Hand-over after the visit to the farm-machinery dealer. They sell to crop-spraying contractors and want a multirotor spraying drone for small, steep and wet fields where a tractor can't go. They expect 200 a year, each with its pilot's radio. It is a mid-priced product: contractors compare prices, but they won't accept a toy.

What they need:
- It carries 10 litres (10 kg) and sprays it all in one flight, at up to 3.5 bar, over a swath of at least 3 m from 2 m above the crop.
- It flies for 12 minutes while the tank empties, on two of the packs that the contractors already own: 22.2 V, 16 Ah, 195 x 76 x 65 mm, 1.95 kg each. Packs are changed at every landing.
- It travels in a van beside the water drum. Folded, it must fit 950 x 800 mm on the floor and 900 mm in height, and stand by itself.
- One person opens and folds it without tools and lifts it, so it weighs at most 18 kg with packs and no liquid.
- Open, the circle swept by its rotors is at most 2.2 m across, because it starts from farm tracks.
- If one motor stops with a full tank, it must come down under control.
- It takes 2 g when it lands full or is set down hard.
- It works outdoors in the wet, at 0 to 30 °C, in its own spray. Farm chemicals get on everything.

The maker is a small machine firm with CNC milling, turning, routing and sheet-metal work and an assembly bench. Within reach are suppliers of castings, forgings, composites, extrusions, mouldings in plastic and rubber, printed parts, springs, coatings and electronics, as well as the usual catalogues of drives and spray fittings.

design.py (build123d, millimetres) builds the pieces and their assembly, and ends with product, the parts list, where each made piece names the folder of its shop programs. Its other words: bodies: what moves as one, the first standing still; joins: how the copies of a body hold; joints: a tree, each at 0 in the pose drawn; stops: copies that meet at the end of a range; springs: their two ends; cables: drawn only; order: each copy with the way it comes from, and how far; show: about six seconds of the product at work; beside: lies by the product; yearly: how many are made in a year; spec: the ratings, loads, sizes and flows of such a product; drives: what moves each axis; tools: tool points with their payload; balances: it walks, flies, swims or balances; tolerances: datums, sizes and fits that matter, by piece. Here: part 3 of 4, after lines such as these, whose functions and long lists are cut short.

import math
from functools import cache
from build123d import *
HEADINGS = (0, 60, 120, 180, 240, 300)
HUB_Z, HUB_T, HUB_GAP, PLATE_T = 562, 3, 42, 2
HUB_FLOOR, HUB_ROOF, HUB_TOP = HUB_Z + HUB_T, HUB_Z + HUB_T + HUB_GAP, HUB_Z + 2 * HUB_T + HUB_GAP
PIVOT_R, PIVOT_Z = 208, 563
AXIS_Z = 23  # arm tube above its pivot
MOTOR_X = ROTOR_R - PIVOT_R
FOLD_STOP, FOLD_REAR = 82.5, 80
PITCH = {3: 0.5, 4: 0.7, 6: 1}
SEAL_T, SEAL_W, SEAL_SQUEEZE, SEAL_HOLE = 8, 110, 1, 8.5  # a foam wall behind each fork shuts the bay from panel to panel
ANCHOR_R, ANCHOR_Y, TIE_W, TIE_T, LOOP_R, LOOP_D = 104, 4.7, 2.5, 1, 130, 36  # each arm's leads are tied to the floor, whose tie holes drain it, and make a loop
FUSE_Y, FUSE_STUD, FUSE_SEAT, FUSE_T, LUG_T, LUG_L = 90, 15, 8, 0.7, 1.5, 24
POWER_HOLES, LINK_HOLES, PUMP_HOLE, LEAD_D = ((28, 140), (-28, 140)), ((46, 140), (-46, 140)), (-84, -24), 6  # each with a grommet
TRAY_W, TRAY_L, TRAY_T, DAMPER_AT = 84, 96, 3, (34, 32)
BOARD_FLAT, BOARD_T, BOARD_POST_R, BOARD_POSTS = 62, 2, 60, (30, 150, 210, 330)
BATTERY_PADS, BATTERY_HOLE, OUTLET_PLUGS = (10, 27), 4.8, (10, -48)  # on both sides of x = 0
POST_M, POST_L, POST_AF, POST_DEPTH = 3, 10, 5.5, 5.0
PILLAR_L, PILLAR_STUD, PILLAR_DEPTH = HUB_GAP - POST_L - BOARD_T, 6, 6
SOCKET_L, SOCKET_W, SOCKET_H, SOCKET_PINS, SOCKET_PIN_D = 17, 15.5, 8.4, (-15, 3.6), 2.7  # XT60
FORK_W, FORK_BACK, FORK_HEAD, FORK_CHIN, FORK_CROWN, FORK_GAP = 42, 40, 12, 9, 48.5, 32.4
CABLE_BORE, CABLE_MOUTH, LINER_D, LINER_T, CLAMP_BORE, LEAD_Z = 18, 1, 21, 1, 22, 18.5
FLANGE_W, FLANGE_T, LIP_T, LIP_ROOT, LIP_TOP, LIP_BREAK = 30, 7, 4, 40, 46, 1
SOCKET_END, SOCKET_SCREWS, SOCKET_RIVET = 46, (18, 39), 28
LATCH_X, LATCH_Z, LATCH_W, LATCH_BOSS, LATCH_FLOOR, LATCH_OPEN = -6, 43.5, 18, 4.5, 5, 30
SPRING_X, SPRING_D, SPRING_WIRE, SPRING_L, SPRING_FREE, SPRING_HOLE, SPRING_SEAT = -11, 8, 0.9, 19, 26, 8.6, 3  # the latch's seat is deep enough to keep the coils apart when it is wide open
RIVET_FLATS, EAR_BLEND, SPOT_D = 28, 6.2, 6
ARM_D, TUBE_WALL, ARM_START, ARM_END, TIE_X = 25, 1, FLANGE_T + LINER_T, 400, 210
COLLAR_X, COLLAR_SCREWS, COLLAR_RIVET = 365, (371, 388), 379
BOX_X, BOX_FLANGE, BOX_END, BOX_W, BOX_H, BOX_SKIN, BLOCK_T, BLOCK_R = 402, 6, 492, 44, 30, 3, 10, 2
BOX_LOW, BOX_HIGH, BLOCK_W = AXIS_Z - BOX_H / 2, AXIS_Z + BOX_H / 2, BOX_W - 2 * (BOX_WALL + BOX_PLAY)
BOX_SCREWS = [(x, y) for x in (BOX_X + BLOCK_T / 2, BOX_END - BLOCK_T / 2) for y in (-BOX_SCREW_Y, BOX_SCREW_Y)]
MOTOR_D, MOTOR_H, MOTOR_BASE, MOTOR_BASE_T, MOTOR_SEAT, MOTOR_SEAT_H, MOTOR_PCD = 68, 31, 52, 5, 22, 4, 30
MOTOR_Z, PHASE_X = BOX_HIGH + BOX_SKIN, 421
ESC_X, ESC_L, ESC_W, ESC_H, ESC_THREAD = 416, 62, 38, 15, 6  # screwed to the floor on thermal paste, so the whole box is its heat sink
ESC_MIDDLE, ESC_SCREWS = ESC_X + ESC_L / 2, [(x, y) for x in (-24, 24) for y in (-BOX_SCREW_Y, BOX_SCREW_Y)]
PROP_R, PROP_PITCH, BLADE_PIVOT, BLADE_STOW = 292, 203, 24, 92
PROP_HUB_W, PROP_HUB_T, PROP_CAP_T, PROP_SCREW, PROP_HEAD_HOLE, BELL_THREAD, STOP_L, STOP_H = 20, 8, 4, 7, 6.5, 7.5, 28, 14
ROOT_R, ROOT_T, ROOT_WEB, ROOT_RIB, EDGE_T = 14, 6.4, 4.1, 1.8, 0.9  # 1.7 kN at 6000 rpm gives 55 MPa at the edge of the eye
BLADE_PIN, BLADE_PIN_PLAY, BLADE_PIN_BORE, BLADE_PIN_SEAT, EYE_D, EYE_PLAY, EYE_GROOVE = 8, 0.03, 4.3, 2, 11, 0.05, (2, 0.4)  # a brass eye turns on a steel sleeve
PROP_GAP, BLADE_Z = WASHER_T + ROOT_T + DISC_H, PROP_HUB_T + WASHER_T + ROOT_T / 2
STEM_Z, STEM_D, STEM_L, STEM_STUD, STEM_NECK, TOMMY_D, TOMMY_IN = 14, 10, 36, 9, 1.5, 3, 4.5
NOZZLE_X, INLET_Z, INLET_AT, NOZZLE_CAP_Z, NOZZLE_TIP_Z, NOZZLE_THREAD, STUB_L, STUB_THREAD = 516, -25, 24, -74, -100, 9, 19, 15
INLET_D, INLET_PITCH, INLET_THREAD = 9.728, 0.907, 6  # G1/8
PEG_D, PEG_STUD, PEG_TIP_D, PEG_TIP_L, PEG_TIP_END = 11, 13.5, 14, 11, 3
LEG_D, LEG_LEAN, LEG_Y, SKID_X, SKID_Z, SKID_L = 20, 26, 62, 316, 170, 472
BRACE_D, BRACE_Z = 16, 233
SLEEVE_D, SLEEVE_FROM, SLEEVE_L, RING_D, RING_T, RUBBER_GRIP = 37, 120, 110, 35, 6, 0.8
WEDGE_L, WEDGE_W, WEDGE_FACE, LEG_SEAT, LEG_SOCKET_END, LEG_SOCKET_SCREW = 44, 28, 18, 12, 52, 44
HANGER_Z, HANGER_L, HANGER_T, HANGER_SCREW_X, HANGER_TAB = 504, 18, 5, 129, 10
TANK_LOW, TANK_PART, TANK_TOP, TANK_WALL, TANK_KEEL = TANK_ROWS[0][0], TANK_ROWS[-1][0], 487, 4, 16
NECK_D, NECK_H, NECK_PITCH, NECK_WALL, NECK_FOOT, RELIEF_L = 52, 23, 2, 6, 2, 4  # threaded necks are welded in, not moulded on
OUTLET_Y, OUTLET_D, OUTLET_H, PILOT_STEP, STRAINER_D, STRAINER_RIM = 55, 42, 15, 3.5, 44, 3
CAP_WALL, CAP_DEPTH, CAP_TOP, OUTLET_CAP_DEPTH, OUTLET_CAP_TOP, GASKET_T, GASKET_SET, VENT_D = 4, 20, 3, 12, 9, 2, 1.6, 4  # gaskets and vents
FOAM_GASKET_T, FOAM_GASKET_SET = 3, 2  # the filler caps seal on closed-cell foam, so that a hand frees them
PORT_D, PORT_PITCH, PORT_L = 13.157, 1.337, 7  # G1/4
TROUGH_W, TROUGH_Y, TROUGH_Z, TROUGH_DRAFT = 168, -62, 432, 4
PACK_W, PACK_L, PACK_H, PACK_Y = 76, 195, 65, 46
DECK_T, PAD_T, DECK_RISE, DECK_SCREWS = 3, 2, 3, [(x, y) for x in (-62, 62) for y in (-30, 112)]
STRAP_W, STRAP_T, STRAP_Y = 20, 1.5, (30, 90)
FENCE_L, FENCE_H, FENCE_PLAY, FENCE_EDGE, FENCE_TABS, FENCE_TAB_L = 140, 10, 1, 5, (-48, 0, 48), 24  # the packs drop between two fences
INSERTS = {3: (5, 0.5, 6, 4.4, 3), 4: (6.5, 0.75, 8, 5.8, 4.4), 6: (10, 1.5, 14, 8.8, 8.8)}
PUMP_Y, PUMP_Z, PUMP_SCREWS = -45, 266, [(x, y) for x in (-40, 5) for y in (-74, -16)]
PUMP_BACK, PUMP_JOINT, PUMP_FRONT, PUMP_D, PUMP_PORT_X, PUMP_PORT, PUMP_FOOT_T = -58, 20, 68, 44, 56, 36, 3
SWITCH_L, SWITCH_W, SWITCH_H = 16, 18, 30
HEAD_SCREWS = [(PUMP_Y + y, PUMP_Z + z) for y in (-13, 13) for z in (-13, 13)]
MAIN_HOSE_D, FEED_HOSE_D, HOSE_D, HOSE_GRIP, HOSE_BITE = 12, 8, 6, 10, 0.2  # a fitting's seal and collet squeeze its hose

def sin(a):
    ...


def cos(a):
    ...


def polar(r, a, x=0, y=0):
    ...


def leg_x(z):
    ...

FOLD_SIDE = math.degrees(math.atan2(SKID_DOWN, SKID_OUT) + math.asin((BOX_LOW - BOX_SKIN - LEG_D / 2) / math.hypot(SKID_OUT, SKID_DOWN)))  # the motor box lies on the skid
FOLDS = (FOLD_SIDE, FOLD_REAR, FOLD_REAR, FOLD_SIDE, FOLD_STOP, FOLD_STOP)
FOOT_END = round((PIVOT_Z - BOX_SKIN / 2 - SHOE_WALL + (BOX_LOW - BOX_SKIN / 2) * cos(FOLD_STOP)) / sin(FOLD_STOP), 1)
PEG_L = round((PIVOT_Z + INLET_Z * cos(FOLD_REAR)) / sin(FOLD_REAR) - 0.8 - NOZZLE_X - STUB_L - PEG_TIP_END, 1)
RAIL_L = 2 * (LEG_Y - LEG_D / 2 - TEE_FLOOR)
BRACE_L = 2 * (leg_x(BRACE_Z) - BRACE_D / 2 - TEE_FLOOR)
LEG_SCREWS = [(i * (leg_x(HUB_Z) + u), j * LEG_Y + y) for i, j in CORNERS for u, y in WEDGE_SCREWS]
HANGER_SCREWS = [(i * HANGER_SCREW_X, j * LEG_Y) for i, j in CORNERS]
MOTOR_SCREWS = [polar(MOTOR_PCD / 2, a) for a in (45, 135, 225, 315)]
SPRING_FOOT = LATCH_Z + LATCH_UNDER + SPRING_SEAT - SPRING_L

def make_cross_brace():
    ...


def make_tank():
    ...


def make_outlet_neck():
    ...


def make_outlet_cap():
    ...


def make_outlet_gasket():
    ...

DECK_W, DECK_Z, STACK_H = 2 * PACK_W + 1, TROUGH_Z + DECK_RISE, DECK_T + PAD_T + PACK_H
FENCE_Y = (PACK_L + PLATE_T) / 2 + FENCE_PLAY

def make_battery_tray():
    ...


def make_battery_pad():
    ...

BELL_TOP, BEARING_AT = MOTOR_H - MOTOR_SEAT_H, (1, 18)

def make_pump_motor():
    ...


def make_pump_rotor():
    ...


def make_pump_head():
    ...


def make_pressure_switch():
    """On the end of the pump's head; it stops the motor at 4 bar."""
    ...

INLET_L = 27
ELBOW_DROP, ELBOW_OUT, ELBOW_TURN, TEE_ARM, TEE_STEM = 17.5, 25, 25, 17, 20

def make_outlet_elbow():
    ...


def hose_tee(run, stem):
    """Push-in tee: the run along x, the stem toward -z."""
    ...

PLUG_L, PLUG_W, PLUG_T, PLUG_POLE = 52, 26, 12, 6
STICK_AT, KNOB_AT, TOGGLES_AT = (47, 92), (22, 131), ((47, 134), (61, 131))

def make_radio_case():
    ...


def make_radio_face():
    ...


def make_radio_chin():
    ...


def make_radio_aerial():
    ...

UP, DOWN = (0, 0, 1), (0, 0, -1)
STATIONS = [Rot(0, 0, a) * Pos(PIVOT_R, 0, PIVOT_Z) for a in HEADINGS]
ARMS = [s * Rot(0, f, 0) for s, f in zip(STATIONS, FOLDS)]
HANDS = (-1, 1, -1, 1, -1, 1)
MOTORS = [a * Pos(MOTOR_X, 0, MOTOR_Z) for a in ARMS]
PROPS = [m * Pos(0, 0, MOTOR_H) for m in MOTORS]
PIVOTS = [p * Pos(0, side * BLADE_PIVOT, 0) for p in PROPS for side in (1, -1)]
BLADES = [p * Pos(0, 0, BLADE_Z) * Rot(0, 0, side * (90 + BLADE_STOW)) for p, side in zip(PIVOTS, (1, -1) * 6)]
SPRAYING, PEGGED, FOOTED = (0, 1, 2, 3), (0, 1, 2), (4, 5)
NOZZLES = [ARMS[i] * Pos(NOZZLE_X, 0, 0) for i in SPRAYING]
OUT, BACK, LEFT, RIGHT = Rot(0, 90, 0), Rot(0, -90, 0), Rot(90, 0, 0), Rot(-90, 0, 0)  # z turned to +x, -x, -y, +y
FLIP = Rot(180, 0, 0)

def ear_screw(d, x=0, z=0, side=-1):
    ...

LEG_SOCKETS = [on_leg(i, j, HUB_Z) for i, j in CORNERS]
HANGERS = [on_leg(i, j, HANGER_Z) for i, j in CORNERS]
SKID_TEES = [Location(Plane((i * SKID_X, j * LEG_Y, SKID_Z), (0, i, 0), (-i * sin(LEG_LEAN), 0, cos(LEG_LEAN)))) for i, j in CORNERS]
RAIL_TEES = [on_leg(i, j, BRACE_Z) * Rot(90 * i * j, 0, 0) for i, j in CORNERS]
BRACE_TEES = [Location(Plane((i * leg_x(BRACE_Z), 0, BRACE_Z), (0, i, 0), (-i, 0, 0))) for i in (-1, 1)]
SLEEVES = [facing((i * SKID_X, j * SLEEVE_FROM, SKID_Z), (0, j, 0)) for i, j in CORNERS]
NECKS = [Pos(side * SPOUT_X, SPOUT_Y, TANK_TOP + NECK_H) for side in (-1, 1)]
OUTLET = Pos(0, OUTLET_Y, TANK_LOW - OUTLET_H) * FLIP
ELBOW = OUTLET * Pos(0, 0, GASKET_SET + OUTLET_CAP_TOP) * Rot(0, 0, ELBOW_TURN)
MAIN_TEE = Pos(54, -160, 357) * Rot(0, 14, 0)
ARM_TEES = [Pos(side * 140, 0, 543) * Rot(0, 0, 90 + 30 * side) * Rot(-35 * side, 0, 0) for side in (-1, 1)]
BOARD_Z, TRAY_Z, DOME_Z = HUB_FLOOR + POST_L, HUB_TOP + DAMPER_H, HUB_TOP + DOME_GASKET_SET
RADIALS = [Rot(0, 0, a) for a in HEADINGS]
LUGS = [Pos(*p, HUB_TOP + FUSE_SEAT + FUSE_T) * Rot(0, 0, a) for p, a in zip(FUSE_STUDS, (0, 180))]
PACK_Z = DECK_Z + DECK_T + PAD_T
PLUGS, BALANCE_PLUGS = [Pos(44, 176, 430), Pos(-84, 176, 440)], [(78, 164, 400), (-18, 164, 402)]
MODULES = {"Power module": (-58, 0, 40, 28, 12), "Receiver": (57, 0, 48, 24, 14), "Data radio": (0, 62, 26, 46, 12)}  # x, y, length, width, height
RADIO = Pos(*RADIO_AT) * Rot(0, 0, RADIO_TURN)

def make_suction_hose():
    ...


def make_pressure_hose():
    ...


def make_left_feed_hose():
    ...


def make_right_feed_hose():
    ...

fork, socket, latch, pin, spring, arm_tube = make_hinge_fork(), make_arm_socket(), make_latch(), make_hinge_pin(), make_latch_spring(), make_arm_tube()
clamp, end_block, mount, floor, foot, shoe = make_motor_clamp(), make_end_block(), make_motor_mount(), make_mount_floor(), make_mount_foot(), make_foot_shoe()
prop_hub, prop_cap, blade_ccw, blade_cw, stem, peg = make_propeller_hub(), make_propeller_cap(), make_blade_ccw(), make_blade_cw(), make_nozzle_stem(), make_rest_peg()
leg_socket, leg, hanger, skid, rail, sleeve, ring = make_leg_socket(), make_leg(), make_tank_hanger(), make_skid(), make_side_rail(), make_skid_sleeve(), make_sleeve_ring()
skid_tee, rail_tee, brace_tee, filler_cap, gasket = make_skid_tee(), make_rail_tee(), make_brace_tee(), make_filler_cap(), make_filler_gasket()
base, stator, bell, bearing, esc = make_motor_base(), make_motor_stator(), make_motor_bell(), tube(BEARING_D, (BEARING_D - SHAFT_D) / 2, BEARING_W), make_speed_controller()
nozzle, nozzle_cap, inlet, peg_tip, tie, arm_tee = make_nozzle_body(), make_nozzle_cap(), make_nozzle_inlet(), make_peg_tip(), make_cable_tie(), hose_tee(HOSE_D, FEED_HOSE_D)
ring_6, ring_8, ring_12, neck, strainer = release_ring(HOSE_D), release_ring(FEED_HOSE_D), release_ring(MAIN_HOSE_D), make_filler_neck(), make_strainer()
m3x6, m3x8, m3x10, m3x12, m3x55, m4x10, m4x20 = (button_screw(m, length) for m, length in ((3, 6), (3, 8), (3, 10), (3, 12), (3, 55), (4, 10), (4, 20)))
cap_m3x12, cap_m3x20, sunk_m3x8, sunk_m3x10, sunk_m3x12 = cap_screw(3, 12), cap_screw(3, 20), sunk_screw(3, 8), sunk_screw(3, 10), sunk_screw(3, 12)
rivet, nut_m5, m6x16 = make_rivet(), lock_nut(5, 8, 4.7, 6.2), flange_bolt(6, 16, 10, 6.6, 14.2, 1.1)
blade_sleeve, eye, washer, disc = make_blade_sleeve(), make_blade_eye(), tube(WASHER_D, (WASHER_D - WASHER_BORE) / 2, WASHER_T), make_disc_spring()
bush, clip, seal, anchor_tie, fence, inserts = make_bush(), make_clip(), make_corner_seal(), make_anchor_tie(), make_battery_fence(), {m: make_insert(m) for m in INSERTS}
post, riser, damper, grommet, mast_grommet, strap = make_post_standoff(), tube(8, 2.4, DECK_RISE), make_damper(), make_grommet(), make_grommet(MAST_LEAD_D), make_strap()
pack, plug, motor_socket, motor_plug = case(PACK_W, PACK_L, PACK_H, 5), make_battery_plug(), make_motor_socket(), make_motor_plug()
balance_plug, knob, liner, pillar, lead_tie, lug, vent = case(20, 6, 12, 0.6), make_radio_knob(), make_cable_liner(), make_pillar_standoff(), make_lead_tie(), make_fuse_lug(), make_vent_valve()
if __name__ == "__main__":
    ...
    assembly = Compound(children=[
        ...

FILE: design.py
        *[a * Pos(0, side * FLANGE_W / 2, 0) * Rot(-90 * side, 0, 0) * bush for a in ARMS for side in (-1, 1)],  # Hinge bush
        *[a * Pos(FLANGE_T, 0, AXIS_Z) * OUT * liner for a in ARMS],  # Cable liner
        *[a * Pos(ARM_START, 0, AXIS_Z) * OUT * arm_tube for a in ARMS],  # Arm tube
        *[a * ear_screw(ARM_D, x, AXIS_Z) * cap_m3x12 for a in ARMS for x in SOCKET_SCREWS + COLLAR_SCREWS],  # Arm clamp screw
        *[a * Pos(x, side * RIVET_FLATS / 2, AXIS_Z) * Rot(-90 * side, 0, 0) * rivet for a in ARMS for side in (-1, 1) for x in (SOCKET_RIVET, COLLAR_RIVET)],  # Arm rivet
        *[a * clamp for a in ARMS],  # Motor clamp
        *[a * end_block for a in ARMS],  # End block
        *[a * mount for a in ARMS],  # Motor mount
        *[ARMS[i] * Pos(0, 0, BOX_LOW - BOX_SKIN) * floor for i in SPRAYING],  # Mount floor
        *[ARMS[i] * Pos(0, 0, BOX_LOW - BOX_SKIN) * foot for i in FOOTED],  # Mount foot
        *[ARMS[i] * Pos(FOOT_END, 0, BOX_LOW - BOX_SKIN / 2) * shoe for i in FOOTED],  # Foot shoe
        *[a * Pos(*p, MOTOR_Z) * m3x10 for a in ARMS for p in BOX_SCREWS],  # Mount screw
        *[a * Pos(*p, BOX_LOW - BOX_SKIN + 0.04) * FLIP * sunk_m3x10 for a in ARMS for p in BOX_SCREWS],  # Floor screw
        *[a * Pos(ESC_MIDDLE, 0, BOX_LOW) * esc for a in ARMS],  # Speed controller
        *[a * Pos(ESC_MIDDLE + x, y, BOX_LOW - BOX_SKIN + 0.04) * FLIP * sunk_m3x8 for a in ARMS for x, y in ESC_SCREWS],  # Speed controller screw
        *[m * base for m in MOTORS],  # Motor base
        *[m * stator for m in MOTORS],  # Motor stator
        *[m * Pos(0, 0, z) * bearing for m in MOTORS for z in BEARING_AT],  # Motor bearing
        *[m * bell for m in MOTORS],  # Motor bell
        *[m * Pos(*p, -BOX_SKIN) * FLIP * m3x8 for m in MOTORS for p in MOTOR_SCREWS],  # Motor screw
        *[p * prop_hub for p in PROPS],  # Propeller hub
        *[p * Pos(0, 0, PROP_HUB_T + PROP_GAP) * prop_cap for p in PROPS],  # Propeller cap
        *[p * Pos(side * PROP_SCREW, 0, STOP_H) * cap_m3x20 for p in PROPS for side in (-1, 1)],  # Propeller screw
        *[p * Pos(0, 0, PROP_HUB_T - BLADE_PIN_SEAT) * blade_sleeve for p in PIVOTS],  # Blade sleeve
        *[p * Pos(0, 0, PROP_HUB_T + PROP_GAP + PROP_CAP_T) * m4x20 for p in PIVOTS],  # Blade screw
        *[p * Pos(0, 0, PROP_HUB_T) * washer for p in PIVOTS],  # Blade washer
        *[p * Pos(0, 0, BLADE_Z + ROOT_T / 2) * disc for p in PIVOTS],  # Disc spring
        *[b * eye for b in BLADES],  # Blade eye
        *[b * blade_cw for k, b in enumerate(BLADES) if HANDS[k // 2] < 0],  # Propeller blade CW
        *[b * blade_ccw for k, b in enumerate(BLADES) if HANDS[k // 2] > 0],  # Propeller blade CCW
        *[ARMS[i] * Pos(BOX_END, 0, STEM_Z) * OUT * stem for i in SPRAYING],  # Nozzle stem
        *[n * nozzle for n in NOZZLES],  # Nozzle body
        *[n * Pos(0, 0, NOZZLE_CAP_Z) * nozzle_cap for n in NOZZLES],  # Nozzle cap
        *[n * Pos(-INLET_AT, 0, INLET_Z) * BACK * inlet for n in NOZZLES],  # Nozzle inlet
        *[n * Pos(-INLET_AT - INLET_L, 0, INLET_Z) * BACK * ring_6 for n in NOZZLES],  # Inlet ring
        *[NOZZLES[i] * Pos(STUB_L, 0, INLET_Z) * OUT * peg for i in PEGGED],  # Rest peg
        *[NOZZLES[i] * Pos(STUB_L + PEG_L, 0, INLET_Z) * OUT * peg_tip for i in PEGGED],  # Peg tip
        *[ARMS[i] * Pos(TIE_X, 0, 0) * tie for i in SPRAYING],  # Hose tie
        *[s * leg_socket for s in LEG_SOCKETS],  # Leg socket
        *[Pos(*p, HUB_FLOOR) * m3x8 for p in LEG_SCREWS],  # Leg screw
        *[s * Pos(LEG_SEAT, 0, 0) * OUT * leg for s in LEG_SOCKETS],  # Leg
        *[h * hanger for h in HANGERS],  # Tank hanger
        *[t * skid_tee for t in SKID_TEES],  # Skid tee
        *[t * rail_tee for t in RAIL_TEES],  # Rail tee
        *[t * brace_tee for t in BRACE_TEES],  # Brace tee
        *[s * ear_screw(LEG_D, LEG_SOCKET_SCREW) * cap_m3x12 for s in LEG_SOCKETS],  # Gear clamp screw
        *[h * ear_screw(LEG_D, side=1) * cap_m3x12 for h in HANGERS],  # Gear clamp screw
        *[t * ear_screw(LEG_D) * cap_m3x12 for t in SKID_TEES + RAIL_TEES],  # Gear clamp screw
        *[t * ear_screw(BRACE_D) * cap_m3x12 for t in BRACE_TEES],  # Gear clamp screw
        *[Pos(i * leg_x(BRACE_Z), -RAIL_L / 2, BRACE_Z) * RIGHT * rail for i in (-1, 1)],  # Side rail
        Pos(-BRACE_L / 2, 0, BRACE_Z) * OUT * make_cross_brace(),  # Cross brace-1
        *[Pos(i * SKID_X, -SKID_L / 2, SKID_Z) * RIGHT * skid for i in (-1, 1)],  # Skid
        *[s * sleeve for s in SLEEVES],  # Skid sleeve
        *[s * end * ring for end in (FLIP, Pos(0, 0, SLEEVE_L)) for s in SLEEVES],  # Sleeve ring
        Pos(0, 0, 0) * make_tank(),  # Tank-1
        *[Pos(*p, TANK_TOP) * inserts[6] for p in HANGER_SCREWS],  # Tank insert
        *[Pos(*p, TANK_LOW) * FLIP * inserts[4] for p in PUMP_SCREWS],  # Pump insert
        *[Pos(*p, TROUGH_Z) * inserts[3] for p in DECK_SCREWS],  # Trough insert
        *[Pos(*p, TANK_TOP + HANGER_T) * m6x16 for p in HANGER_SCREWS],  # Hanger screw
        *[n * Pos(0, 0, -NECK_H) * neck for n in NECKS],  # Filler neck
        OUTLET * Pos(0, 0, -OUTLET_H) * make_outlet_neck(),  # Outlet neck-1
        *[n * strainer for n in NECKS],  # Strainer
        *[n * Pos(0, 0, (FOAM_GASKET_SET - FOAM_GASKET_T) / 2) * gasket for n in NECKS],  # Filler gasket
        *[n * Pos(0, 0, FOAM_GASKET_SET) * filler_cap for n in NECKS],  # Filler cap
        *[n * Pos(0, 0, FOAM_GASKET_SET) * vent for n in NECKS],  # Vent valve
        OUTLET * Pos(0, 0, (GASKET_SET - GASKET_T) / 2) * make_outlet_gasket(),  # Outlet gasket-1
        OUTLET * Pos(0, 0, GASKET_SET) * make_outlet_cap(),  # Outlet cap-1
        ELBOW * make_outlet_elbow(),  # Outlet elbow-1
        ELBOW * Pos(ELBOW_OUT, 0, ELBOW_DROP) * OUT * ring_12,  # Elbow ring-1
        Pos(0, 0, 0) * make_pump_motor(),  # Pump motor-1
        Pos(0, 0, 0) * make_pump_rotor(),  # Pump rotor-1
        Pos(0, 0, 0) * make_pump_head(),  # Pump head-1
        Pos(PUMP_FRONT, PUMP_Y, PUMP_Z) * OUT * make_pressure_switch(),  # Pressure switch-1
        *[Pos(PUMP_FRONT, *p) * OUT * m3x55 for p in HEAD_SCREWS],  # Pump head screw
        *[Pos(*p, TANK_LOW - PUMP_FOOT_T) * FLIP * m4x10 for p in PUMP_SCREWS],  # Pump screw
        MAIN_TEE * hose_tee(FEED_HOSE_D, MAIN_HOSE_D),  # Main tee-1
        *[MAIN_TEE * Pos(side * TEE_ARM, 0, 0) * Rot(0, 90 * side, 0) * ring_8 for side in (-1, 1)],  # Main tee ring
        MAIN_TEE * Pos(0, 0, -TEE_STEM) * FLIP * ring_12,  # Main tee stem ring-1
        *[t * arm_tee for t in ARM_TEES],  # Branch tee
        *[t * Pos(side * TEE_ARM, 0, 0) * Rot(0, 90 * side, 0) * ring_6 for t in ARM_TEES for side in (-1, 1)],  # Branch tee ring
        *[t * Pos(0, 0, -TEE_STEM) * FLIP * ring_8 for t in ARM_TEES],  # Branch tee stem ring
        Pos(0, 0, 0) * make_suction_hose(),  # Suction hose-1
        Pos(0, 0, 0) * make_pressure_hose(),  # Pressure hose-1
        Pos(0, 0, 0) * make_left_feed_hose(),  # Left feed hose-1
        Pos(0, 0, 0) * make_right_feed_hose(),  # Right feed hose-1
        *[Pos(*p, TROUGH_Z) * riser for p in DECK_SCREWS],  # Tray spacer
        Pos(0, 0, DECK_Z) * make_battery_tray(),  # Battery tray-1
        *[Pos(*p, DECK_Z + DECK_T - 0.04) * sunk_m3x12 for p in DECK_SCREWS],  # Battery tray screw
        *[Pos(0, PACK_Y + side * FENCE_Y + PLATE_T / 2, DECK_Z + DECK_T + FENCE_H / 2) * LEFT * fence for side in (-1, 1)],  # Battery fence
        Pos(0, PACK_Y, DECK_Z + DECK_T) * make_battery_pad(),  # Battery pad-1
        *[Pos(side * (DECK_W - PACK_W) / 2, PACK_Y, PACK_Z) * pack for side in (-1, 1)],  # Battery
        *[Pos(0, y, DECK_Z + STACK_H / 2) * strap for y in STRAP_Y],  # Battery strap
        *[p * plug for p in PLUGS],  # Battery plug
        *[Pos(*p) * balance_plug for p in BALANCE_PLUGS],  # Balance plug
        RADIO * make_radio_case(),  # Radio case-1
        RADIO * make_radio_face(),  # Radio face-1
        RADIO * make_radio_chin(),  # Radio chin-1
        *[RADIO * Pos(side * KNOB_AT[0], 0, KNOB_AT[1]) * LEFT * knob for side in (-1, 1)],  # Radio knob
        RADIO * make_radio_aerial(),  # Radio aerial-1
    ])


# ---------------------------------------------------------------- product

def at(place, x=0, y=0, z=0):
    return [round(v, 3) for v in (place * Pos(x, y, z)).position]


def way(place, x=0, y=0, z=0):
    return [round(v, 5) for v in ((place * Pos(x, y, z)).position - place.position).normalized()]


def copies(name, count, group=0):
    """The names of one group of count copies."""
    return [f"{name}-{group * count + k + 1}" for k in range(count)]


def made(name, material, finish, **more):
    return {name: {"folder": name.lower().replace(" ", "_"), "material": material, "finish": finish, **more}}


def bought(name, sold_as, finish=None, material=None, grams=None, **more):
    given = {"bought": sold_as, "finish": finish, "material": material, "grams": grams, **more}
    return {name: {key: value for key, value in given.items() if value is not None}}


def thread(male, d, pitch, a, b):
    return {"male": male, "d": d, "pitch": pitch, "from": list(a), "to": list(b)}


ALLOY, TUBING, LAMINATE, BLACK, CARBON = "aluminium 6061-T6", "aluminium 7075-T6", "phenolic laminate", "black anodised", "#1c1c1e plastic"
MOTOR = "brushless outrunner motor 6215, 170 KV, 12S, 45 A, 8 kg thrust, sensorless"
PUMP = "diaphragm pump with brushless motor 48 V 60 W, 5 l/min, 3.5 bar, IP67, with driver, check valves and a pressure switch that opens at 4 bar"
NOZZLE = "flat fan spray nozzle 110-015 with anti-drip valve, clamp for 10 mm rod, push-in inlet for 6 mm hose"
SATELLITE = "GNSS receiver with compass, 5 V 0.3 W"
RADIO_SET = "radio transmitter 2.4 GHz, 10 channels, with its battery"
ELBOW_SET, MAIN_TEE_SET, BRANCH_TEE_SET = "push-in elbow G1/4 for 12 mm hose, with its O-ring under the hexagon, 10 bar", "push-in tee 8-12-8, 10 bar", "push-in tee 6-8-6, 10 bar"
BLUE, PLASTIC, MILKY, ACETAL = "#1f4fc0 plastic", "black plastic", "#ecebe0 plastic", "acetal (POM)"

pieces = {}

for entry in [
    *[made(n, LAMINATE, CARBON) for n in ("Bottom plate", "Top plate", "Hatch", "Side panel", "Controller tray", "Battery tray", "Battery fence")],
    *[made(n, ALLOY, BLACK) for n in ("Hub spacer", "Hinge fork", "Latch", "Arm socket", "Motor clamp", "Mount floor", "Mount foot", "Propeller hub", "Propeller cap", "Leg socket", "Tank hanger", "Skid tee", "Rail tee", "Brace tee")],
    made("Motor mount", "aluminium 6063-T6", BLACK),
    made("Blade sleeve", "stainless steel 303", "stainless steel"), made("Blade eye", "brass C360", "brass"),
    made("End block", ALLOY, BLACK, threads=[thread(False, 6, 1, (BOX_END, 0, STEM_Z), (BOX_END - BLOCK_T, 0, STEM_Z))]),
    made("Nozzle stem", TUBING, BLACK, threads=[thread(True, 6, 1, (0, 0, -STEM_STUD), (0, 0, -STEM_NECK))]),
    made("Rest peg", TUBING, BLACK, threads=[thread(True, 6, 1, (0, 0, -PEG_STUD), (0, 0, -STEM_NECK))]),
    *[made(n, TUBING, BLACK) for n in ("Arm tube", "Leg", "Skid", "Side rail", "Cross brace", "Mast rod")],
    *[made(n, ALLOY, "red anodised") for n in ("Mast base", "Mast cup")],
    *[made(n, "PA6-GF30", "#2a2a2c plastic") for n in ("Propeller blade CW", "Propeller blade CCW")],
    made("Hinge pin", "stainless steel 420", "stainless steel"),
    made("Cable liner", ACETAL, PLASTIC),
    made("Latch spring", "stainless steel 304", "stainless steel"),
    made("Dome", "ASA", "gloss black plastic"),
    made("Power board", "FR4", "black"),
    made("Skid sleeve", "foam", "black foam"),
    made("Sleeve ring", "rubber EPDM", "#e2661e rubber"),
    made("Tank", "HDPE", MILKY),
    *[made(n, "HDPE", MILKY, threads=[thread(True, d, NECK_PITCH, (0, 0, h), (0, 0, NECK_FOOT + RELIEF_L))]) for n, d, h in (("Filler neck", NECK_D, NECK_H), ("Outlet neck", OUTLET_D, OUTLET_H))],
    made("Filler cap", "HDPE", MILKY, threads=[thread(False, NECK_D, NECK_PITCH, (0, 0, -CAP_DEPTH), (0, 0, -RELIEF_L))]),
    made("Outlet cap", ACETAL, MILKY, threads=[thread(False, OUTLET_D, NECK_PITCH, (0, 0, -OUTLET_CAP_DEPTH), (0, 0, -RELIEF_L)), thread(False, PORT_D, PORT_PITCH, (0, 0, OUTLET_CAP_TOP), (0, 0, 0))]),
    *[made(n, "foam", "black foam") for n in ("Battery pad", "Corner seal", "Dome gasket", "Filler gasket")],  # closed cells
    made("Outlet gasket", "rubber FKM", "black rubber"),
    # Screws and stems in metal are set with medium thread lock; the dome's screws have a nylon patch instead, which its plastic bears.
    *[bought(n, "ISO7380 M3x8", "blackened steel", "stainless steel A2") for n in ("Spacer screw", "Top screw", "Hatch screw", "Holder screw", "Leg screw", "Motor screw")],
    bought("Fork screw", "ISO10642 M3x10", "blackened steel", "stainless steel A2"),
    *[bought(n, f"ISO7380 M3x{length}", "blackened steel", "stainless steel A2") for n, length in (("Standoff screw", 6), ("Mount screw", 10), ("Dome screw", 12))],
    *[bought(n, "ISO7380 M4x10", "stainless steel", "stainless steel A2") for n in ("Mast screw", "Pump screw")],
    *[bought(n, "ISO4762 M3x12", "blackened steel", "stainless steel A2") for n in ("Arm clamp screw", "Gear clamp screw")],
    *[bought(n, size, "stainless steel", "stainless steel A2") for n, size in (("Propeller screw", "ISO4762 M3x20"), ("Blade screw", "ISO7380 M4x20"), ("Floor screw", "ISO10642 M3x10"),
                                                                                 ("Speed controller screw", "ISO10642 M3x8"), ("Battery tray screw", "ISO10642 M3x12"), ("Fuse nut", "ISO7040 M5"), ("Hinge clip", "DIN6799 4"))],
    bought("Hanger screw", "hex flange bolt M6 x 16, stainless, DIN 6921", "stainless steel", "stainless steel A2", 8.2, threads=[thread(True, 6, PITCH[6], (0, 0, -2), (0, 0, -16))]),
    bought("Arm rivet", "blind rivet 3.2 x 6, dome, aluminium, grip 1.5 to 3.5", "aluminium", "aluminium AlMg3.5", 0.34),
    bought("Disc spring", "disc spring DIN 2093 C, 16 x 8.2 x 0.4, stainless, free height 0.9, 130 N at 0.65 high", "stainless steel", "stainless spring steel 301", 0.47, flexible=True),
    bought("Blade washer", "ptfe washer M8, 8.4 x 16 x 1.6", "white plastic", "ptfe", 0.5),
    *[bought(n, f"self-tapping threaded insert M{m} x {length}, outside {d}, stainless", "stainless steel", "stainless steel 303", grams,
             threads=[thread(False, m, PITCH[m], (0, 0, 0), (0, 0, -length)), thread(True, d, -pitch, (0, 0, 0), (0, 0, -length))])
      for n, m, grams in (("Tank insert", 6, 4.5), ("Pump insert", 4, 1.1), ("Trough insert", 3, 0.5)) for d, pitch, length, _, _ in [INSERTS[m]]],
    bought("Hinge bush", "flanged plain bush 5 x 7 x 5, flange 11, plastic", "dark grey plastic", "filled pa6 with solid lubricant", 0.22),
    bought("Board standoff", "hexagon standoff M3 x 10, female-female, 5.5 across flats, brass", "brass", "brass", 1.76, threads=[thread(False, 3, 0.5, (0, 0, z), (0, 0, POST_DEPTH)) for z in (0, POST_L)]),
    bought("Hatch pillar", "male-female hexagon standoff M3 x 30 + 6, 5.5 across flats, brass", "brass", "brass", 6.68,
           threads=[thread(True, 3, 0.5, (0, 0, -0.75), (0, 0, -PILLAR_STUD)), thread(False, 3, 0.5, (0, 0, PILLAR_L), (0, 0, PILLAR_L - PILLAR_DEPTH))]),
    bought("Tray spacer", "aluminium round spacer M3 x 3, plain, outside 8", "aluminium", "aluminium", 0.35),
    bought("Damper", "hollow damping ball 14 x 12 for 7 mm holes in 3 mm plates, silicone 30 Shore A, 0.5 N/mm", "#1f4fc0 rubber", "silicone", 1.1, flexible=True),
    bought("Grommet", "rubber grommet for a 12 mm hole, 12 x 8, 3 mm panel", "black rubber", "rubber", 1.03, flexible=True),
    bought("Mast grommet", "rubber grommet, blind, for a 12 mm hole, 12 x 8, 3 mm panel", "black rubber", "rubber", 1.08, flexible=True),
    bought("Anchor tie", "cable tie 2.5 x 100, nylon, 80 N", PLASTIC, "PA6", 0.2, flexible=True),
    bought("Foot shoe", "flat end cap for 38 x 3 strip", "black rubber", "rubber EPDM", 3),
    *[bought(n, "cable tie 3.6 x 140, nylon, 180 N", PLASTIC, "PA6", 0.5, flexible=True) for n in ("Hose tie", "Lead tie")],
    bought("Battery strap", "hook and loop strap 20 x 550", "black fabric", "fabric", 12, flexible=True),
    bought("Battery", "lithium polymer battery pack 6S 22.2 V 16 Ah 25C, with balance lead", "#2b2b2d plastic", "lithium polymer", 1950),
    bought("Main fuse", "bolt-down fuse MIDI 150 A 58 V", "#e2661e plastic", "tinned copper", 7), bought("Fuse lug", "crimp cable lug 10 mm2, M5", "tin", "tinned copper", 4),
    bought("Fuse holder", "holder for a MIDI fuse, two M5 studs 30 apart, 200 A 58 V", PLASTIC, "PA6-GF30 V0", 14,
           threads=[thread(male, d, pitch, (x, 0, a), (x, 0, b)) for x in (-FUSE_STUD, FUSE_STUD) for male, d, pitch, a, b in ((True, 5, 0.8, FUSE_SEAT, FUSE_SEAT + 10), (False, 3, 0.5, 0, 6))]),
    bought("Battery plug", "QS8-S anti-spark plug and socket, mated, 150 A, 300 A for 10 s", "#f0c419 plastic", "PA6", 34),
    bought("Balance plug", "JST-XH balance plug, 7 pins, on the pack's lead", "white plastic", "PA6", 1),
    bought("Motor socket", "XT60PW-F board socket, 60 A", "#f0c419 plastic", "PA6", 4),
    bought("Motor plug", "XT60-M cable plug, 60 A", "#f0c419 plastic", "PA6", 4),
    bought("Current sensor", "Hall current sensor for circuit boards, 200 A, 0.1 milliohm, 5 V 0.1 W", PLASTIC, "epoxy", 4),
    bought("Motor base", MOTOR, BLACK, "aluminium 7075", 42, threads=[thread(False, 3, 0.5, (*p, 0), (*p, MOTOR_BASE_T)) for p in MOTOR_SCREWS]),
    bought("Motor stator", MOTOR, "copper", "copper on silicon steel", 168),
    bought("Motor bearing", MOTOR, "steel", "bearing steel", 4),
    bought("Motor bell", MOTOR, BLACK, "aluminium and steel", 122, threads=[thread(False, 3, 0.5, (x, 0, MOTOR_H), (x, 0, MOTOR_H - BELL_THREAD)) for x in (-PROP_SCREW, PROP_SCREW)]),
    bought("Speed controller", "brushless speed controller (ESC) 60 A, 6S to 12S, potted, on an aluminium base with four M3 holes", BLACK, "aluminium", 62,
           threads=[thread(False, 3, 0.5, (*p, 0), (*p, ESC_THREAD)) for p in ESC_SCREWS]),
    bought("Pump motor", PUMP, PLASTIC, "aluminium", 195, threads=[thread(False, 3, 0.5, (PUMP_JOINT, *p), (PUMP_JOINT - 9, *p)) for p in HEAD_SCREWS]),
    bought("Pump head screw", PUMP, "stainless steel", "stainless steel A2", 3, threads=[thread(True, 3, 0.5, (0, 0, -40), (0, 0, -55))]),
    bought("Pump rotor", PUMP, "stainless steel", "stainless steel 420", 75), bought("Pump head", PUMP, "#b9bba6 plastic", "PP", 108), bought("Pressure switch", PUMP, PLASTIC, "PA6", 14),
    bought("Nozzle body", NOZZLE, PLASTIC, "PP-GF30", 32, threads=[thread(False, 6, 1, (STUB_L, 0, INLET_Z), (STUB_L - STUB_THREAD, 0, INLET_Z)), thread(True, 14, 1.5, (0, 0, NOZZLE_CAP_Z), (0, 0, NOZZLE_CAP_Z - NOZZLE_THREAD)),
                                                                    thread(False, INLET_D, INLET_PITCH, (-INLET_AT, 0, INLET_Z), (INLET_THREAD + 1 - INLET_AT, 0, INLET_Z))]),
    bought("Nozzle cap", NOZZLE, "#12a877 plastic", "acetal", 7, threads=[thread(False, 14, 1.5, (0, 0, 0), (0, 0, -NOZZLE_THREAD))]),
    bought("Nozzle inlet", NOZZLE, "brass", "brass", 16, threads=[thread(True, INLET_D, INLET_PITCH, (0, 0, 0), (0, 0, -INLET_THREAD))]), bought("Inlet ring", NOZZLE, BLUE, "acetal", 0.5),
    bought("Peg tip", "round end cap for 11 mm rod", "#b5dcc0 rubber", "rubber EPDM", 1),
    bought("Outlet elbow", ELBOW_SET, PLASTIC, "PBT", 24, threads=[thread(True, PORT_D, PORT_PITCH, (0, 0, 0), (0, 0, -PORT_L))]), bought("Elbow ring", ELBOW_SET, BLUE, "acetal", 1),
    bought("Main tee", MAIN_TEE_SET, PLASTIC, "PBT", 16), bought("Main tee ring", MAIN_TEE_SET, BLUE, "acetal", 0.6), bought("Main tee stem ring", MAIN_TEE_SET, BLUE, "acetal", 1),
    bought("Branch tee", BRANCH_TEE_SET, PLASTIC, "PBT", 11), bought("Branch tee ring", BRANCH_TEE_SET, BLUE, "acetal", 0.5), bought("Branch tee stem ring", BRANCH_TEE_SET, BLUE, "acetal", 0.6),
    *[bought(n, f"polyurethane hose {size}, 10 bar", "clear", "TPU", tube=d, flexible=True) for n, d, size in (("Suction hose", MAIN_HOSE_D, "12 x 8"), ("Pressure hose", MAIN_HOSE_D, "12 x 8"), ("Left feed hose", FEED_HOSE_D, "8 x 5.5"), ("Right feed hose", FEED_HOSE_D, "8 x 5.5"))],
    bought("Vent valve", "duckbill valve for a 4 mm hole in a 3 mm wall, opens at 5 mbar", "black rubber", "rubber FKM", 0.2),
    bought("Strainer", "basket strainer for a 44 mm tank mouth, 50 mesh", PLASTIC, "PP", 6),
    bought("Flight controller", "crop spraying flight controller with gyros, accelerometers, barometer and current limit, 5 V 2 W", "#b3202c paint", "aluminium", 56),
    bought("Power module", "power module 11 to 60 V in, 5 V 3 A out, with voltage sensing", BLACK, "aluminium", 32),
    bought("Receiver", "radio receiver 2.4 GHz, 10 channels, 5 V 0.2 W", PLASTIC, "ABS", 14),
    bought("Data radio", "telemetry radio 915 MHz, 5 V 0.5 W", PLASTIC, "ABS", 20),
    bought("Status lamp", "status LED module 5 V 1 W", "#f1efdc plastic", "PC", 12),
    bought("Satellite receiver", SATELLITE, "#d8d8d8 plastic", "ASA", 14), bought("Satellite receiver lid", SATELLITE, "#b3202c plastic", "ASA", 26),
    bought("Second antenna", "GNSS patch antenna, active, 5 V 0.1 W", "#b3202c plastic", "ASA", 14),
    bought("Radio case", RADIO_SET, "#8d939c paint", "ABS", 520), bought("Radio face", RADIO_SET, PLASTIC, "ABS", 110), bought("Radio chin", RADIO_SET, "#242527 plastic", "ABS", 240), bought("Radio aerial", RADIO_SET, PLASTIC, "ABS", 10),
    bought("Radio knob", RADIO_SET, PLASTIC, "ABS", 1),
]:
    pieces.update(entry)

bodies, joints, stops, springs, drives, cables = {"frame": ["Bottom plate-1"]}, [], [], [], [], []
HOSE_ENDS = {"Suction": ("Outlet elbow-1", "Elbow ring-1", "Pump head-1"), "Pressure": ("Pump head-1", "Main tee-1", "Main tee stem ring-1"),
             **{name: ("Main tee-1", f"Main tee ring-{k}", f"Branch tee-{k}", f"Branch tee stem ring-{k}") for k, name in ((1, "Left feed"), (2, "Right feed"))}}
joins = [
    *[[f"Grommet-{k + 1}", panel, "snap"] for k, panel in enumerate(["Bottom plate-1"] * 5 + copies("Motor mount", 6))],
    *[[grommet, "Top plate-1", "snap"] for grommet in copies("Mast grommet", 2)],
    *[[damper, plate, "snap"] for damper in copies("Damper", 4) for plate in ("Hatch-1", "Controller tray-1")],
    *[[panel, plate, "glue"] for panel in copies("Side panel", 6) for plate in ("Bottom plate-1", "Top plate-1")],
    *[[fence, "Battery tray-1", "glue"] for fence in copies("Battery fence", 2)],
    *[[f"Vent valve-{k}", f"Filler cap-{k}", "snap"] for k in (1, 2)],
    *[[f"Mast rod-{k}", f"{name}-{k}", "glue"] for k in (1, 2) for name in ("Mast base", "Mast cup")],
    # Modules, lamp and antennas sit on adhesive tape and can be prised off
    ["Flight controller-1", "Controller tray-1", "glue"], ["Status lamp-1", "Side panel-2", "glue"], *[[f"{name}-1", "Hatch-1", "glue"] for name in MODULES],
    ["Satellite receiver-1", "Mast cup-1", "glue"], ["Second antenna-1", "Mast cup-2", "glue"], ["Battery pad-1", "Battery tray-1", "glue"],
    *[[f"{name} hose-1", fitting, "press"] for name, ends in HOSE_ENDS.items() for fitting in ends],  # held by the fittings' collets, which let go
    *[[neck, "Tank-1", "weld"] for neck in copies("Filler neck", 2) + ["Outlet neck-1"]],
    ["Current sensor-1", "Power board-1", "solder"],
    *[[strap, pack, "tie"] for strap in copies("Battery strap", 2) for pack in copies("Battery", 2) + ["Battery tray-1"]],  # closed by hook and loop
    *[[f"Side rail-{k}", f"Brace tee-{k}", "clamp"] for k in (1, 2)], *[["Cross brace-1", f"Brace tee-{k}", "glue"] for k in (1, 2)],
]
for k in (1, 2, 3, 4):
    side = (k + 1) // 2
    joins += [[f"Leg-{k}", f"{name}-{k}", "clamp"] for name in ("Leg socket", "Tank hanger", "Rail tee")]
    joins += [[f"Leg-{k}", f"Skid tee-{k}", "glue"], [f"Skid-{side}", f"Skid tee-{k}", "clamp"], [f"Side rail-{side}", f"Rail tee-{k}", "glue"], [f"Skid sleeve-{k}", f"Skid-{side}", "glue"]]
    joins += [[f"Sleeve ring-{k + end}", f"Skid-{side}", "press"] for end in (0, 4)]


def put(names, comes=None, travel=30, **more):
    return {"put": [names] if isinstance(names, str) else names, **({"from": list(comes), "travel": travel} if comes else {}), **more}


def blade_names(i):
    return copies("Propeller blade CW" if HANDS[i] < 0 else "Propeller blade CCW", 2, i // 2)


def nozzle_names(n):
    return [f"{name}-{n}" for name in ("Nozzle body", "Nozzle cap", "Nozzle inlet", "Inlet ring")]


arm_steps = []
for i, (station, arm, fold) in enumerate(zip(STATIONS, ARMS, FOLDS)):
    n, out, left, right, over, under = i + 1, *(way(arm, *v) for v in ((1, 0, 0), (0, -1, 0), (0, 1, 0), UP, DOWN))
    one = lambda *names: [f"{name}-{n}" for name in names]
    floor_name = f"Mount floor-{n}" if i in SPRAYING else f"Mount foot-{FOOTED.index(i) + 1}"
    grommet_name, latch_pin = f"Grommet-{5 + n}", f"Hinge pin-{6 + n}"
    shoe_names = [f"Foot shoe-{FOOTED.index(i) + 1}"] if i in FOOTED else []
    spray = one("Nozzle stem", "Hose tie") + nozzle_names(n) if i in SPRAYING else []
    peg_names = one("Rest peg", "Peg tip") if i in PEGGED else []
    motor_names = one("Motor base", "Motor stator") + copies("Motor bearing", 2, i)
    bodies[f"arm {n}"] = [*one("Arm socket", "Cable liner", "Arm tube", "Motor clamp", "End block", "Motor mount", "Speed controller"), floor_name, grommet_name, *motor_names, *spray, *peg_names, *shoe_names,
                          *copies("Hinge bush", 2, i), *(c for name in ("Arm clamp screw", "Arm rivet", "Mount screw", "Floor screw", "Speed controller screw", "Motor screw") for c in copies(name, 4, i))]
    bodies[f"latch {n}"] = one("Latch")
    bodies[f"rotor {n}"] = one("Motor bell", "Propeller hub", "Propeller cap") + [c for name in ("Propeller screw", "Blade sleeve", "Blade screw", "Blade washer", "Disc spring") for c in copies(name, 2, i)]
    joints += [
        {"name": f"latch {n}", "type": "hinge", "on": "frame", "moves": f"latch {n}", "at": at(station, LATCH_X, 0, LATCH_Z), "axis": left, "range": [0, LATCH_OPEN]},
        {"name": f"fold {n}", "type": "hinge", "on": "frame", "moves": f"arm {n}", "at": at(station), "axis": left, "range": [FOLD_REAR - FOLD_STOP if fold == FOLD_REAR else 0, round(fold, 2)],
         "after": {f"latch {n}": LATCH_OPEN}, "lifted": True, "holds_by": "hand"},  # a hand swings it; level its latch holds it, and folded its rubber foot or its skid
        {"name": f"rotor {n}", "type": "hinge", "on": f"arm {n}", "moves": f"rotor {n}", "at": at(MOTORS[i]), "axis": over if HANDS[i] > 0 else under,
         "after": {f"latch {n}": LATCH_OPEN, f"fold {n}": round(fold, 2), f"blade {n}a": BLADE_STOW, f"blade {n}b": BLADE_STOW}},
    ]
    for k, (letter, name) in enumerate(zip("ab", blade_names(i))):
        eye_name = f"Blade eye-{2 * i + k + 1}"
        bodies[f"blade {n}{letter}"] = [name, eye_name]
        joins.append([name, eye_name, "overmould"])
        joints.append({"name": f"blade {n}{letter}", "type": "hinge", "on": f"rotor {n}", "moves": f"blade {n}{letter}", "at": at(BLADES[2 * i + k]), "axis": over if k else under, "range": [0, 2 * BLADE_STOW],
                       "after": {f"latch {n}": LATCH_OPEN, f"fold {n}": round(fold, 2)}, "holds_by": [f"Disc spring-{2 * i + k + 1}", eye_name]})
    stops += [{"joint": f"fold {n}", "at": round(fold, 2), "between": one("Arm socket", "Hinge fork")}, {"joint": f"latch {n}", "at": 0, "between": one("Latch", "Hinge fork")}]
    stops.append({"joint": f"fold {n}", "at": 0, "between": [floor_name, f"Skid-{2 if i == 0 else 1}"]} if fold == FOLD_SIDE else
                 {"joint": f"fold {n}", "at": fold - FOLD_STOP, "between": [f"Arm socket-{n}", "Bottom plate-1"]})
    springs.append({"copy": f"Latch spring-{n}", "from": ["frame", at(station, LATCH_X + SPRING_X, 0, SPRING_FOOT)], "to": [f"latch {n}", at(station, LATCH_X + SPRING_X, 0, SPRING_FOOT + SPRING_L)]})
    drives.append({"joint": f"rotor {n}", "by": one("Motor stator", "Motor bell"), "rated": 1.2, "peak": 2.5, "speed": 36000, "brake": False})
    joins += [*[[c, f"Hinge pin-{k + 1}", "snap"] for k in (i, i + 6) for c in copies("Hinge clip", 2, k)], [*one("Arm tube", "Arm socket"), "clamp"], [*one("Arm tube", "Motor clamp"), "clamp"],
              [*one("Corner seal", "Hinge fork"), "glue"], [f"Anchor tie-{n}", "Bottom plate-1", "tie"], [f"Motor socket-{n}", "Power board-1", "solder"], *[[shoe_name, floor_name, "press"] for shoe_name in shoe_names],
              [*one("Motor plug", "Motor socket"), "press"],  # plugged in, and held by its sprung contacts
              *[[r, sheet, "stake"] for r, outer in zip(copies("Arm rivet", 4, i), 2 * ("Arm socket", "Motor clamp")) for sheet in one(outer, "Arm tube")],
              *[[b, f"Arm socket-{n}", "press"] for b in copies("Hinge bush", 2, i)]]
    if spray:
        joins += [[*one("Nozzle body", "Nozzle stem"), "clamp"], [*one("Hose tie", "Arm tube"), "tie"]]
    if peg_names:
        joins.append([*one("Peg tip", "Rest peg"), "press"])
    bush_names, rivet_names = copies("Hinge bush", 2, i), copies("Arm rivet", 4, i)
    blade_groups = [{"group": f"blade {n}{letter}", "steps": [put(bodies[f"blade {n}{letter}"][1]), put(bodies[f"blade {n}{letter}"][0], over)]} for letter in "ab"]
    arm_steps += [
        {"group": f"motor {n}", "steps": [put(motor_names + one("Motor bell"))]},
        {"group": f"floor {n}", "steps": [put(floor_name), put(one("Speed controller"), over), put(copies("Speed controller screw", 4, i), under), *(put(s, out) for s in shoe_names)]},
        *([{"group": f"nozzle {n}", "steps": [put(nozzle_names(n))]}] if spray else []), *blade_groups,
        {"group": f"propeller {n}", "steps": [
            put(one("Propeller hub")), put(copies("Blade sleeve", 2, i), over), put(copies("Blade washer", 2, i), over), *(put(f"@blade {n}{letter}", over) for letter in "ba"[::HANDS[i]]),
            put(copies("Disc spring", 2, i), over), put(one("Propeller cap"), over), put(copies("Blade screw", 2, i), over)]},
        {"group": f"arm {n}", "steps": [
            put(one("Arm socket")), put(bush_names[0], left), put(bush_names[1], right), put(one("Cable liner"), out, 50), put(one("Arm tube"), out, 50), put(one("Motor clamp"), out, 50),
            put(rivet_names[:2], left), put(rivet_names[2:], right), put(copies("Arm clamp screw", 4, i), left),
            put(one("Motor mount"), over, 40), put(grommet_name, over), put(one("End block"), out), put(copies("Mount screw", 4, i), over), put(f"@motor {n}", over), put(copies("Motor screw", 4, i), under, 40),
            put(f"@floor {n}", under, 40), put(copies("Floor screw", 4, i), under),
            *([put(one("Nozzle stem"), out), put(f"@nozzle {n}", out, 40), put(one("Hose tie"), in_place="tied")] if spray else []), *(put(p, out) for p in peg_names),
            put(f"@propeller {n}", over), put(copies("Propeller screw", 2, i), over)]},
        put(f"@arm {n}", way(station, 1, 0, 0), 200), put(one("Hinge pin"), left, 55), put(copies("Hinge clip", 2, i), way(station, -1, 0, 0), 10),
        put(one("Latch spring"), UP), put(one("Latch"), UP), put(latch_pin, left, 55), put(copies("Hinge clip", 2, i + 6), UP, 10)]

bodies["pump rotor"] = ["Pump rotor-1"]
joints.append({"name": "pump", "type": "hinge", "on": "frame", "moves": "pump rotor", "at": [0, PUMP_Y, PUMP_Z], "axis": [1, 0, 0]})
drives.append({"joint": "pump", "by": ["Pump motor-1", "Pump rotor-1"], "rated": 0.15, "peak": 0.3, "speed": 18000, "brake": False})

DOWN_LEG = [way(LEG_SOCKETS[k], 1, 0, 0) for k in (0, 2)]
UP_LEG = [[-v for v in w] for w in DOWN_LEG]
MAIN_TEE_PARTS = ["Main tee-1", "Main tee stem ring-1", *copies("Main tee ring", 2)]
RADIO_PARTS = ["Radio case-1", "Radio face-1", "Radio chin-1", "Radio aerial-1", *copies("Radio knob", 2)]


def gear_screws(first, places):
    return [put(f"Gear clamp screw-{first + k}", way(p, 0, -1, 0), 30) for k, p in enumerate(places)]


# The legs go into sockets that are already screwed to the hub, and each skid brings its tees along, so these clock themselves; the clamps are tightened last.
order = [
    put("Tank-1"), put(copies("Filler neck", 2), UP), put("Outlet neck-1", DOWN), put(copies("Tank insert", 4) + copies("Trough insert", 4), UP), put(copies("Pump insert", 4), DOWN),
    put(copies("Tray spacer", 4), UP), put("Battery tray-1", UP, 70), put(copies("Battery tray screw", 4), UP), put(copies("Battery fence", 2), UP, 70), put("Battery pad-1", UP, 70),
    put(copies("Tank hanger", 4), UP), put(copies("Hanger screw", 4), UP),
    put("Outlet gasket-1", DOWN), put("Outlet cap-1", DOWN), {"group": "elbow", "steps": [put(["Outlet elbow-1", "Elbow ring-1"])]}, put("@elbow", DOWN),
    {"group": "pump", "steps": [put(["Pump motor-1", "Pump rotor-1"]), put(["Pump head-1", "Pressure switch-1"], (1, 0, 0)), put(copies("Pump head screw", 4), (1, 0, 0), 60)]}, put("@pump", DOWN), put(copies("Pump screw", 4), DOWN),
    put(copies("Leg", 2), DOWN_LEG[0], 80),
    {"group": "brace", "steps": [put("Cross brace-1"), put("Brace tee-1", (-1, 0, 0)), put("Brace tee-2", (1, 0, 0)), put(copies("Side rail", 2), (0, 1, 0), 70),
                                 put(["Rail tee-1", "Rail tee-3"], (0, -1, 0)), put(["Rail tee-2", "Rail tee-4"], (0, 1, 0)), *gear_screws(17, BRACE_TEES)]},
    put("@brace", DOWN_LEG[0], 90),
    {"group": "hub floor", "steps": [put("Bottom plate-1"), put(copies("Grommet", 5), UP), put(copies("Hinge fork", 6) + copies("Hub spacer", 6) + copies("Board standoff", 4), UP),
                                     put(copies("Fork screw", 24) + copies("Spacer screw", 6) + copies("Standoff screw", 4), DOWN), put(copies("Leg socket", 4), DOWN), put(copies("Leg screw", 16), UP)]},
    put("@hub floor", UP_LEG[0], 50), put(copies("Leg", 2, 1), DOWN_LEG[1], 400),
    *[step for k in (0, 1) for step in ({"group": f"skid {k + 1}", "steps": [put(f"Skid-{k + 1}"), put(f"Skid tee-{2 * k + 1}", (0, -1, 0), 200), put(f"Skid tee-{2 * k + 2}", (0, 1, 0), 200)]},
                                        put(f"@skid {k + 1}", DOWN_LEG[k], 40))],
    *gear_screws(1, LEG_SOCKETS + HANGERS + SKID_TEES + RAIL_TEES),
    *[put([f"{name}-{k + first}" for k in ks], (0, j, 0), 130) for name, first in (("Sleeve ring", 0), ("Skid sleeve", 0), ("Sleeve ring", 4)) for j, ks in ((-1, (1, 3)), (1, (2, 4)))],
    put(copies("Strainer", 2), UP, 40), put(copies("Filler gasket", 2), UP), put(copies("Filler cap", 2), UP), put(copies("Vent valve", 2), UP),
    put(copies("Side panel", 6), UP), put(copies("Corner seal", 6), UP, 50),
    {"group": "hub roof", "steps": [put("Top plate-1"), put(["Fuse holder-1", *copies("Mast grommet", 2), *copies("Mast base", 2)], UP), put(copies("Holder screw", 2) + copies("Mast screw", 2), DOWN)]},
    put("@hub roof", UP), put(copies("Top screw", 24), UP),
    {"group": "board", "steps": [put("Power board-1"), put(["Current sensor-1", *copies("Motor socket", 6)], UP)]}, put("@board", UP, 60), put(copies("Hatch pillar", 4), UP, 50), put(copies("Lead tie", 5), in_place="tied"),
    {"group": "main tee", "steps": [put(MAIN_TEE_PARTS)]}, put("@main tee", (0, -1, 0)),
    *[step for k in (0, 1) for step in ({"group": f"branch tee {k + 1}", "steps": [put([f"Branch tee-{k + 1}", f"Branch tee stem ring-{k + 1}", *copies("Branch tee ring", 2, k)])]}, put(f"@branch tee {k + 1}", (2 * k - 1, 0, -0.2), 120))],
    *[put(f"{name} hose-1", in_place="threaded") for name in HOSE_ENDS],  # bent by hand and pushed into their fittings
    *arm_steps,
    *[put(f"Motor plug-{i + 1}", path=[[*polar(8, a), 0], [0, 0, 10], [*polar(-20, a), 0], [0, 0, 50]]) for i, a in enumerate(HEADINGS)],
    put(copies("Anchor tie", 6), in_place="tied"),
    {"group": "hatch", "steps": [put("Hatch-1"), put(copies("Damper", 4), UP), put("Controller tray-1", UP)]}, put("@hatch", UP), put(copies("Hatch screw", 4), UP),
    put(["Flight controller-1", *(f"{name}-1" for name in MODULES)], UP),
    put("Main fuse-1", UP), put(copies("Fuse lug", 2), UP), put(copies("Fuse nut", 2), UP), put("Status lamp-1", (0, 1, 0)), put("Dome gasket-1", UP, 60), put("Dome-1", UP, 60), put(copies("Dome screw", 6), UP),
    put(copies("Mast rod", 2), UP), put(copies("Mast cup", 2), UP), {"group": "satellite", "steps": [put(["Satellite receiver-1", "Satellite receiver lid-1"])]}, put("@satellite", UP), put("Second antenna-1", UP),
    put(copies("Battery", 2), path=[[0, 0, FENCE_H], [0, 220, 0]]), put(copies("Battery strap", 2), in_place="wound"), put(copies("Battery plug", 2) + copies("Balance plug", 2), (0, 1, 0)),
    {"group": "radio", "steps": [put(RADIO_PARTS)]}, put("@radio", UP),
]

# Rails and leads
#   44.4 V: two 6S packs in series, 75 A in hover with a full tank, 270 A for seconds with all six motors at their peak; 8 AWG silicone leads through two QS8-S plugs to J1 of the power board.
#   The link between the packs runs through the 150 A fuse under the dome. Plugs and board bear what the fuse lets through. A current sensor behind J1 reads the total, which the flight controller cuts back to 150 A. Pulling a plug cuts all drives. A tie behind each grommet takes the pull on its lead.
#   The packs have no guard circuit: the charger balances their cells, and the flight controller lands when the power module reads a low voltage.
#   Rotors 1 to 6: board sockets J2 to J7 (XT60), two 12 AWG leads through each hinge and tube to the 60 A speed controller, three phase leads to the motor, 45 A at peak.
#   At each XT60 the black lead is on pin 1 (minus, the chamfered side) and the red lead on pin 2 (plus).
#   Each arm's leads are laced into one stiff bundle, which slides in the hinge by 25 mm as the arm folds; a loop in the hub takes that up, and a tie keeps the pull off the plug.
#   Pump: a two-core lead from J8 behind a 5 A fuse, and a speed signal from the flight controller. Its driver is built in, and the pressure switch on its head stops it.
#   5 V, 3 A: the power module, fed from J9 behind a 2 A fuse, supplies the flight controller, and that the receiver, data radio, lamp, current sensor and both antennas.
#   Each speed controller takes one signal lead from the flight controller, which stops the motors at the pilot's command or on loss of signal.
RED, DARK, HOSE, WORLD = "#c8201c rubber", "black rubber", "clear", Pos(0, 0, 0)


def lead(d, finish, *points):
    """Points are (body, place, position, direction)."""
    cables.append({"d": d, "finish": finish, "through": [[body, at(place, *p), way(place, *w)] for body, place, p, w in points]})


def fixed(*points):
    return [("frame", WORLD, p, w) for p, w in zip(points[::2], points[1::2])]


X_WAY, FC_TOP, WIRE_Z = (1, 0, 0), TRAY_Z + TRAY_T + 15, BOARD_Z + BOARD_T + SOCKET_H / 2
for i, (station, arm, radial) in enumerate(zip(STATIONS, ARMS, RADIALS)):
    body, side, low, high = f"arm {i + 1}", -HANDS[i], HUB_FLOOR + 2.2, PIVOT_Z + LEAD_Z
    for d, finish, y, lift in ((4, RED, 2.1, 0), (4, DARK, -2.1, 0), (2, "white rubber", 0, 2.2)):
        if d > 2:
            start = [("frame", radial, (BOARD_FLAT + 12, 1.7 * y, WIRE_Z), X_WAY)]
        else:
            end = 1 if 0 < HEADINGS[i] <= 180 else -1
            x = 14 * cos(HEADINGS[i])
            start = fixed((x, end * 27, FC_TOP - 8), (0, end, 0), (x, end * 39, TRAY_Z + 1), DOWN, (x, end * 26, HUB_TOP + 4), (0, -end, 0), (x, end * 13, HUB_TOP - 3), DOWN) + [("frame", radial, (60, 0, HUB_TOP - 17), X_WAY)]
        reach, z = LOOP_D / 2 - side * y, LEAD_Z + lift
        loop = [("frame", radial, (LOOP_R + reach * sin(a), side * (LOOP_D / 2 - reach * cos(a)), low + lift + (high - low) * a / 360), (cos(a), side * sin(a), 0.14 * (0 < a < 360))) for a in range(0, 361, 90)]
        lead(d, finish, *start, ("frame", radial, (ANCHOR_R, y, low + lift), X_WAY), *loop, ("frame", station, (-FORK_BACK - SEAL_T, y, z), X_WAY), ("frame", station, (-2, y, z), X_WAY), (body, arm, (2, y, z), X_WAY),
             (body, arm, (SOCKET_END, y, z), X_WAY), (body, arm, (ARM_END, y, z), X_WAY), (body, arm, (ESC_X, y, z), X_WAY))
    for y in (-2.6, 0, 2.6):
        lead(2.5, DARK, (body, arm, (PHASE_X, y, BOX_LOW + ESC_H), UP), (body, arm, (PHASE_X, y, MOTOR_Z - 3), UP), (body, arm, (PHASE_X + 6.5, y, MOTOR_Z + 3.6), X_WAY), (body, arm, (MOTOR_X - MOTOR_BASE / 2 + 0.2, y, MOTOR_Z + 2.6), X_WAY))

PLUG_TOP = [at(p, z=PLUG_L) for p in PLUGS]
for k, ((x, y, z), hole, link, lug_at) in enumerate(zip(PLUG_TOP, POWER_HOLES, LINK_HOLES, LUGS)):
    side, pack_x = 1 - 2 * k, (1 - 2 * k) * (DECK_W - PACK_W) / 2
    lead(LEAD_D, RED if k == 0 else DARK, *fixed((x - PLUG_POLE * side, y, z), UP, (*hole, HUB_Z - 3), UP, (*hole, HUB_FLOOR + 7), UP,
                                                 (side * 20, 100, HUB_TOP - 11), (-0.4 * side, -1, 0), (side * BATTERY_PADS[0], BATTERY_PADS[1], BOARD_Z + BOARD_T), DOWN))
    lead(LEAD_D, RED, *fixed((x + PLUG_POLE * side, y, z), UP, (*link, HUB_Z - 3), UP, (*link, HUB_FLOOR + 7), UP, (side * 72, 112, HUB_TOP - 16), (0.2 * side, -1, 0.3), (side * 64, 90, HUB_TOP), (-0.7 * side, -0.2, 1),
                             at(lug_at, LUG_L, 0, 3.6), (-side, 0, 0)))
    for finish, shift in ((RED, PLUG_POLE), (DARK, -PLUG_POLE)):
        lead(LEAD_D, finish, *fixed((pack_x - 28 + shift, PACK_Y + PACK_L / 2, PACK_Z + 44), (0, 1, 0), (pack_x - 30 + shift - 14 * k, 170, PACK_Z + 8), (0, 0.15, -1),
                               ((pack_x - 30 + x) / 2 - 5 * k + shift, 196 * k + 176 * (1 - k), 402 + shift * side), (side, 0, 0), (x - shift, y, z - PLUG_L), UP))
for (x, y, z), pack_x in zip(BALANCE_PLUGS, (PACK_W - 10, -18)):
    lead(4, "#d8d8d8 rubber", *fixed((pack_x, PACK_Y + PACK_L / 2, PACK_Z + 24), (0, 1, 0), (x, y, z + 12), DOWN))
for d, off, start in ((4, 1, ((-OUTLET_PLUGS[0], OUTLET_PLUGS[1], BOARD_Z + BOARD_T), UP, (-50, -42, HUB_TOP - 10), (-1, 0.3, 0))),
                      (2, -2, ((-17, -27, FC_TOP - 8), (0, -1, 0), (-17, -39, TRAY_Z + 1), DOWN, (-17, -24, HUB_TOP + 4), (0, 1, 0), (-17, -9, HUB_ROOF), (-0.3, 0, -1), (-58, -16, HUB_TOP - 14), (-1, -0.3, 0)))):
    x, y = PUMP_HOLE[0], PUMP_HOLE[1] + off
    lead(d, DARK, *fixed(*start, (x, y, HUB_FLOOR + 7), DOWN, (x, y, HUB_Z - 3), DOWN, (-120, off - 34, 506), (-1, -0.1, -0.5), (-163, off - 38, 460), DOWN,
                         (-160, off - 36, 372), (0.2, 0, -1), (-118, off - 42, 290), (1, 0, -0.7), (PUMP_BACK, PUMP_Y + off, PUMP_Z + 9), X_WAY))
lead(3, DARK, *fixed((PUMP_FRONT + SWITCH_L / 2, PUMP_Y, PUMP_Z + SWITCH_H / 2), UP, (PUMP_FRONT - 6, PUMP_Y + 8, TANK_LOW - 2.5), (-1, 0.7, 0), (PUMP_JOINT + 20, PUMP_Y + 26, TANK_LOW - 4), (-1, 0.1, -0.1),
                     (PUMP_JOINT - 6, PUMP_Y + 17, PUMP_Z + 14), (-0.3, -1, -0.6)))
lead(3, RED, *fixed((*OUTLET_PLUGS, BOARD_Z + BOARD_T), UP, (-20, -50, HUB_TOP - 14), (-1, 0, 0), (-42, -52, HUB_TOP), UP, (-54, -38, HUB_TOP + 10), (-0.4, 1, 0), (-58, -20, HUB_TOP + 6), (0, 1, 0)))
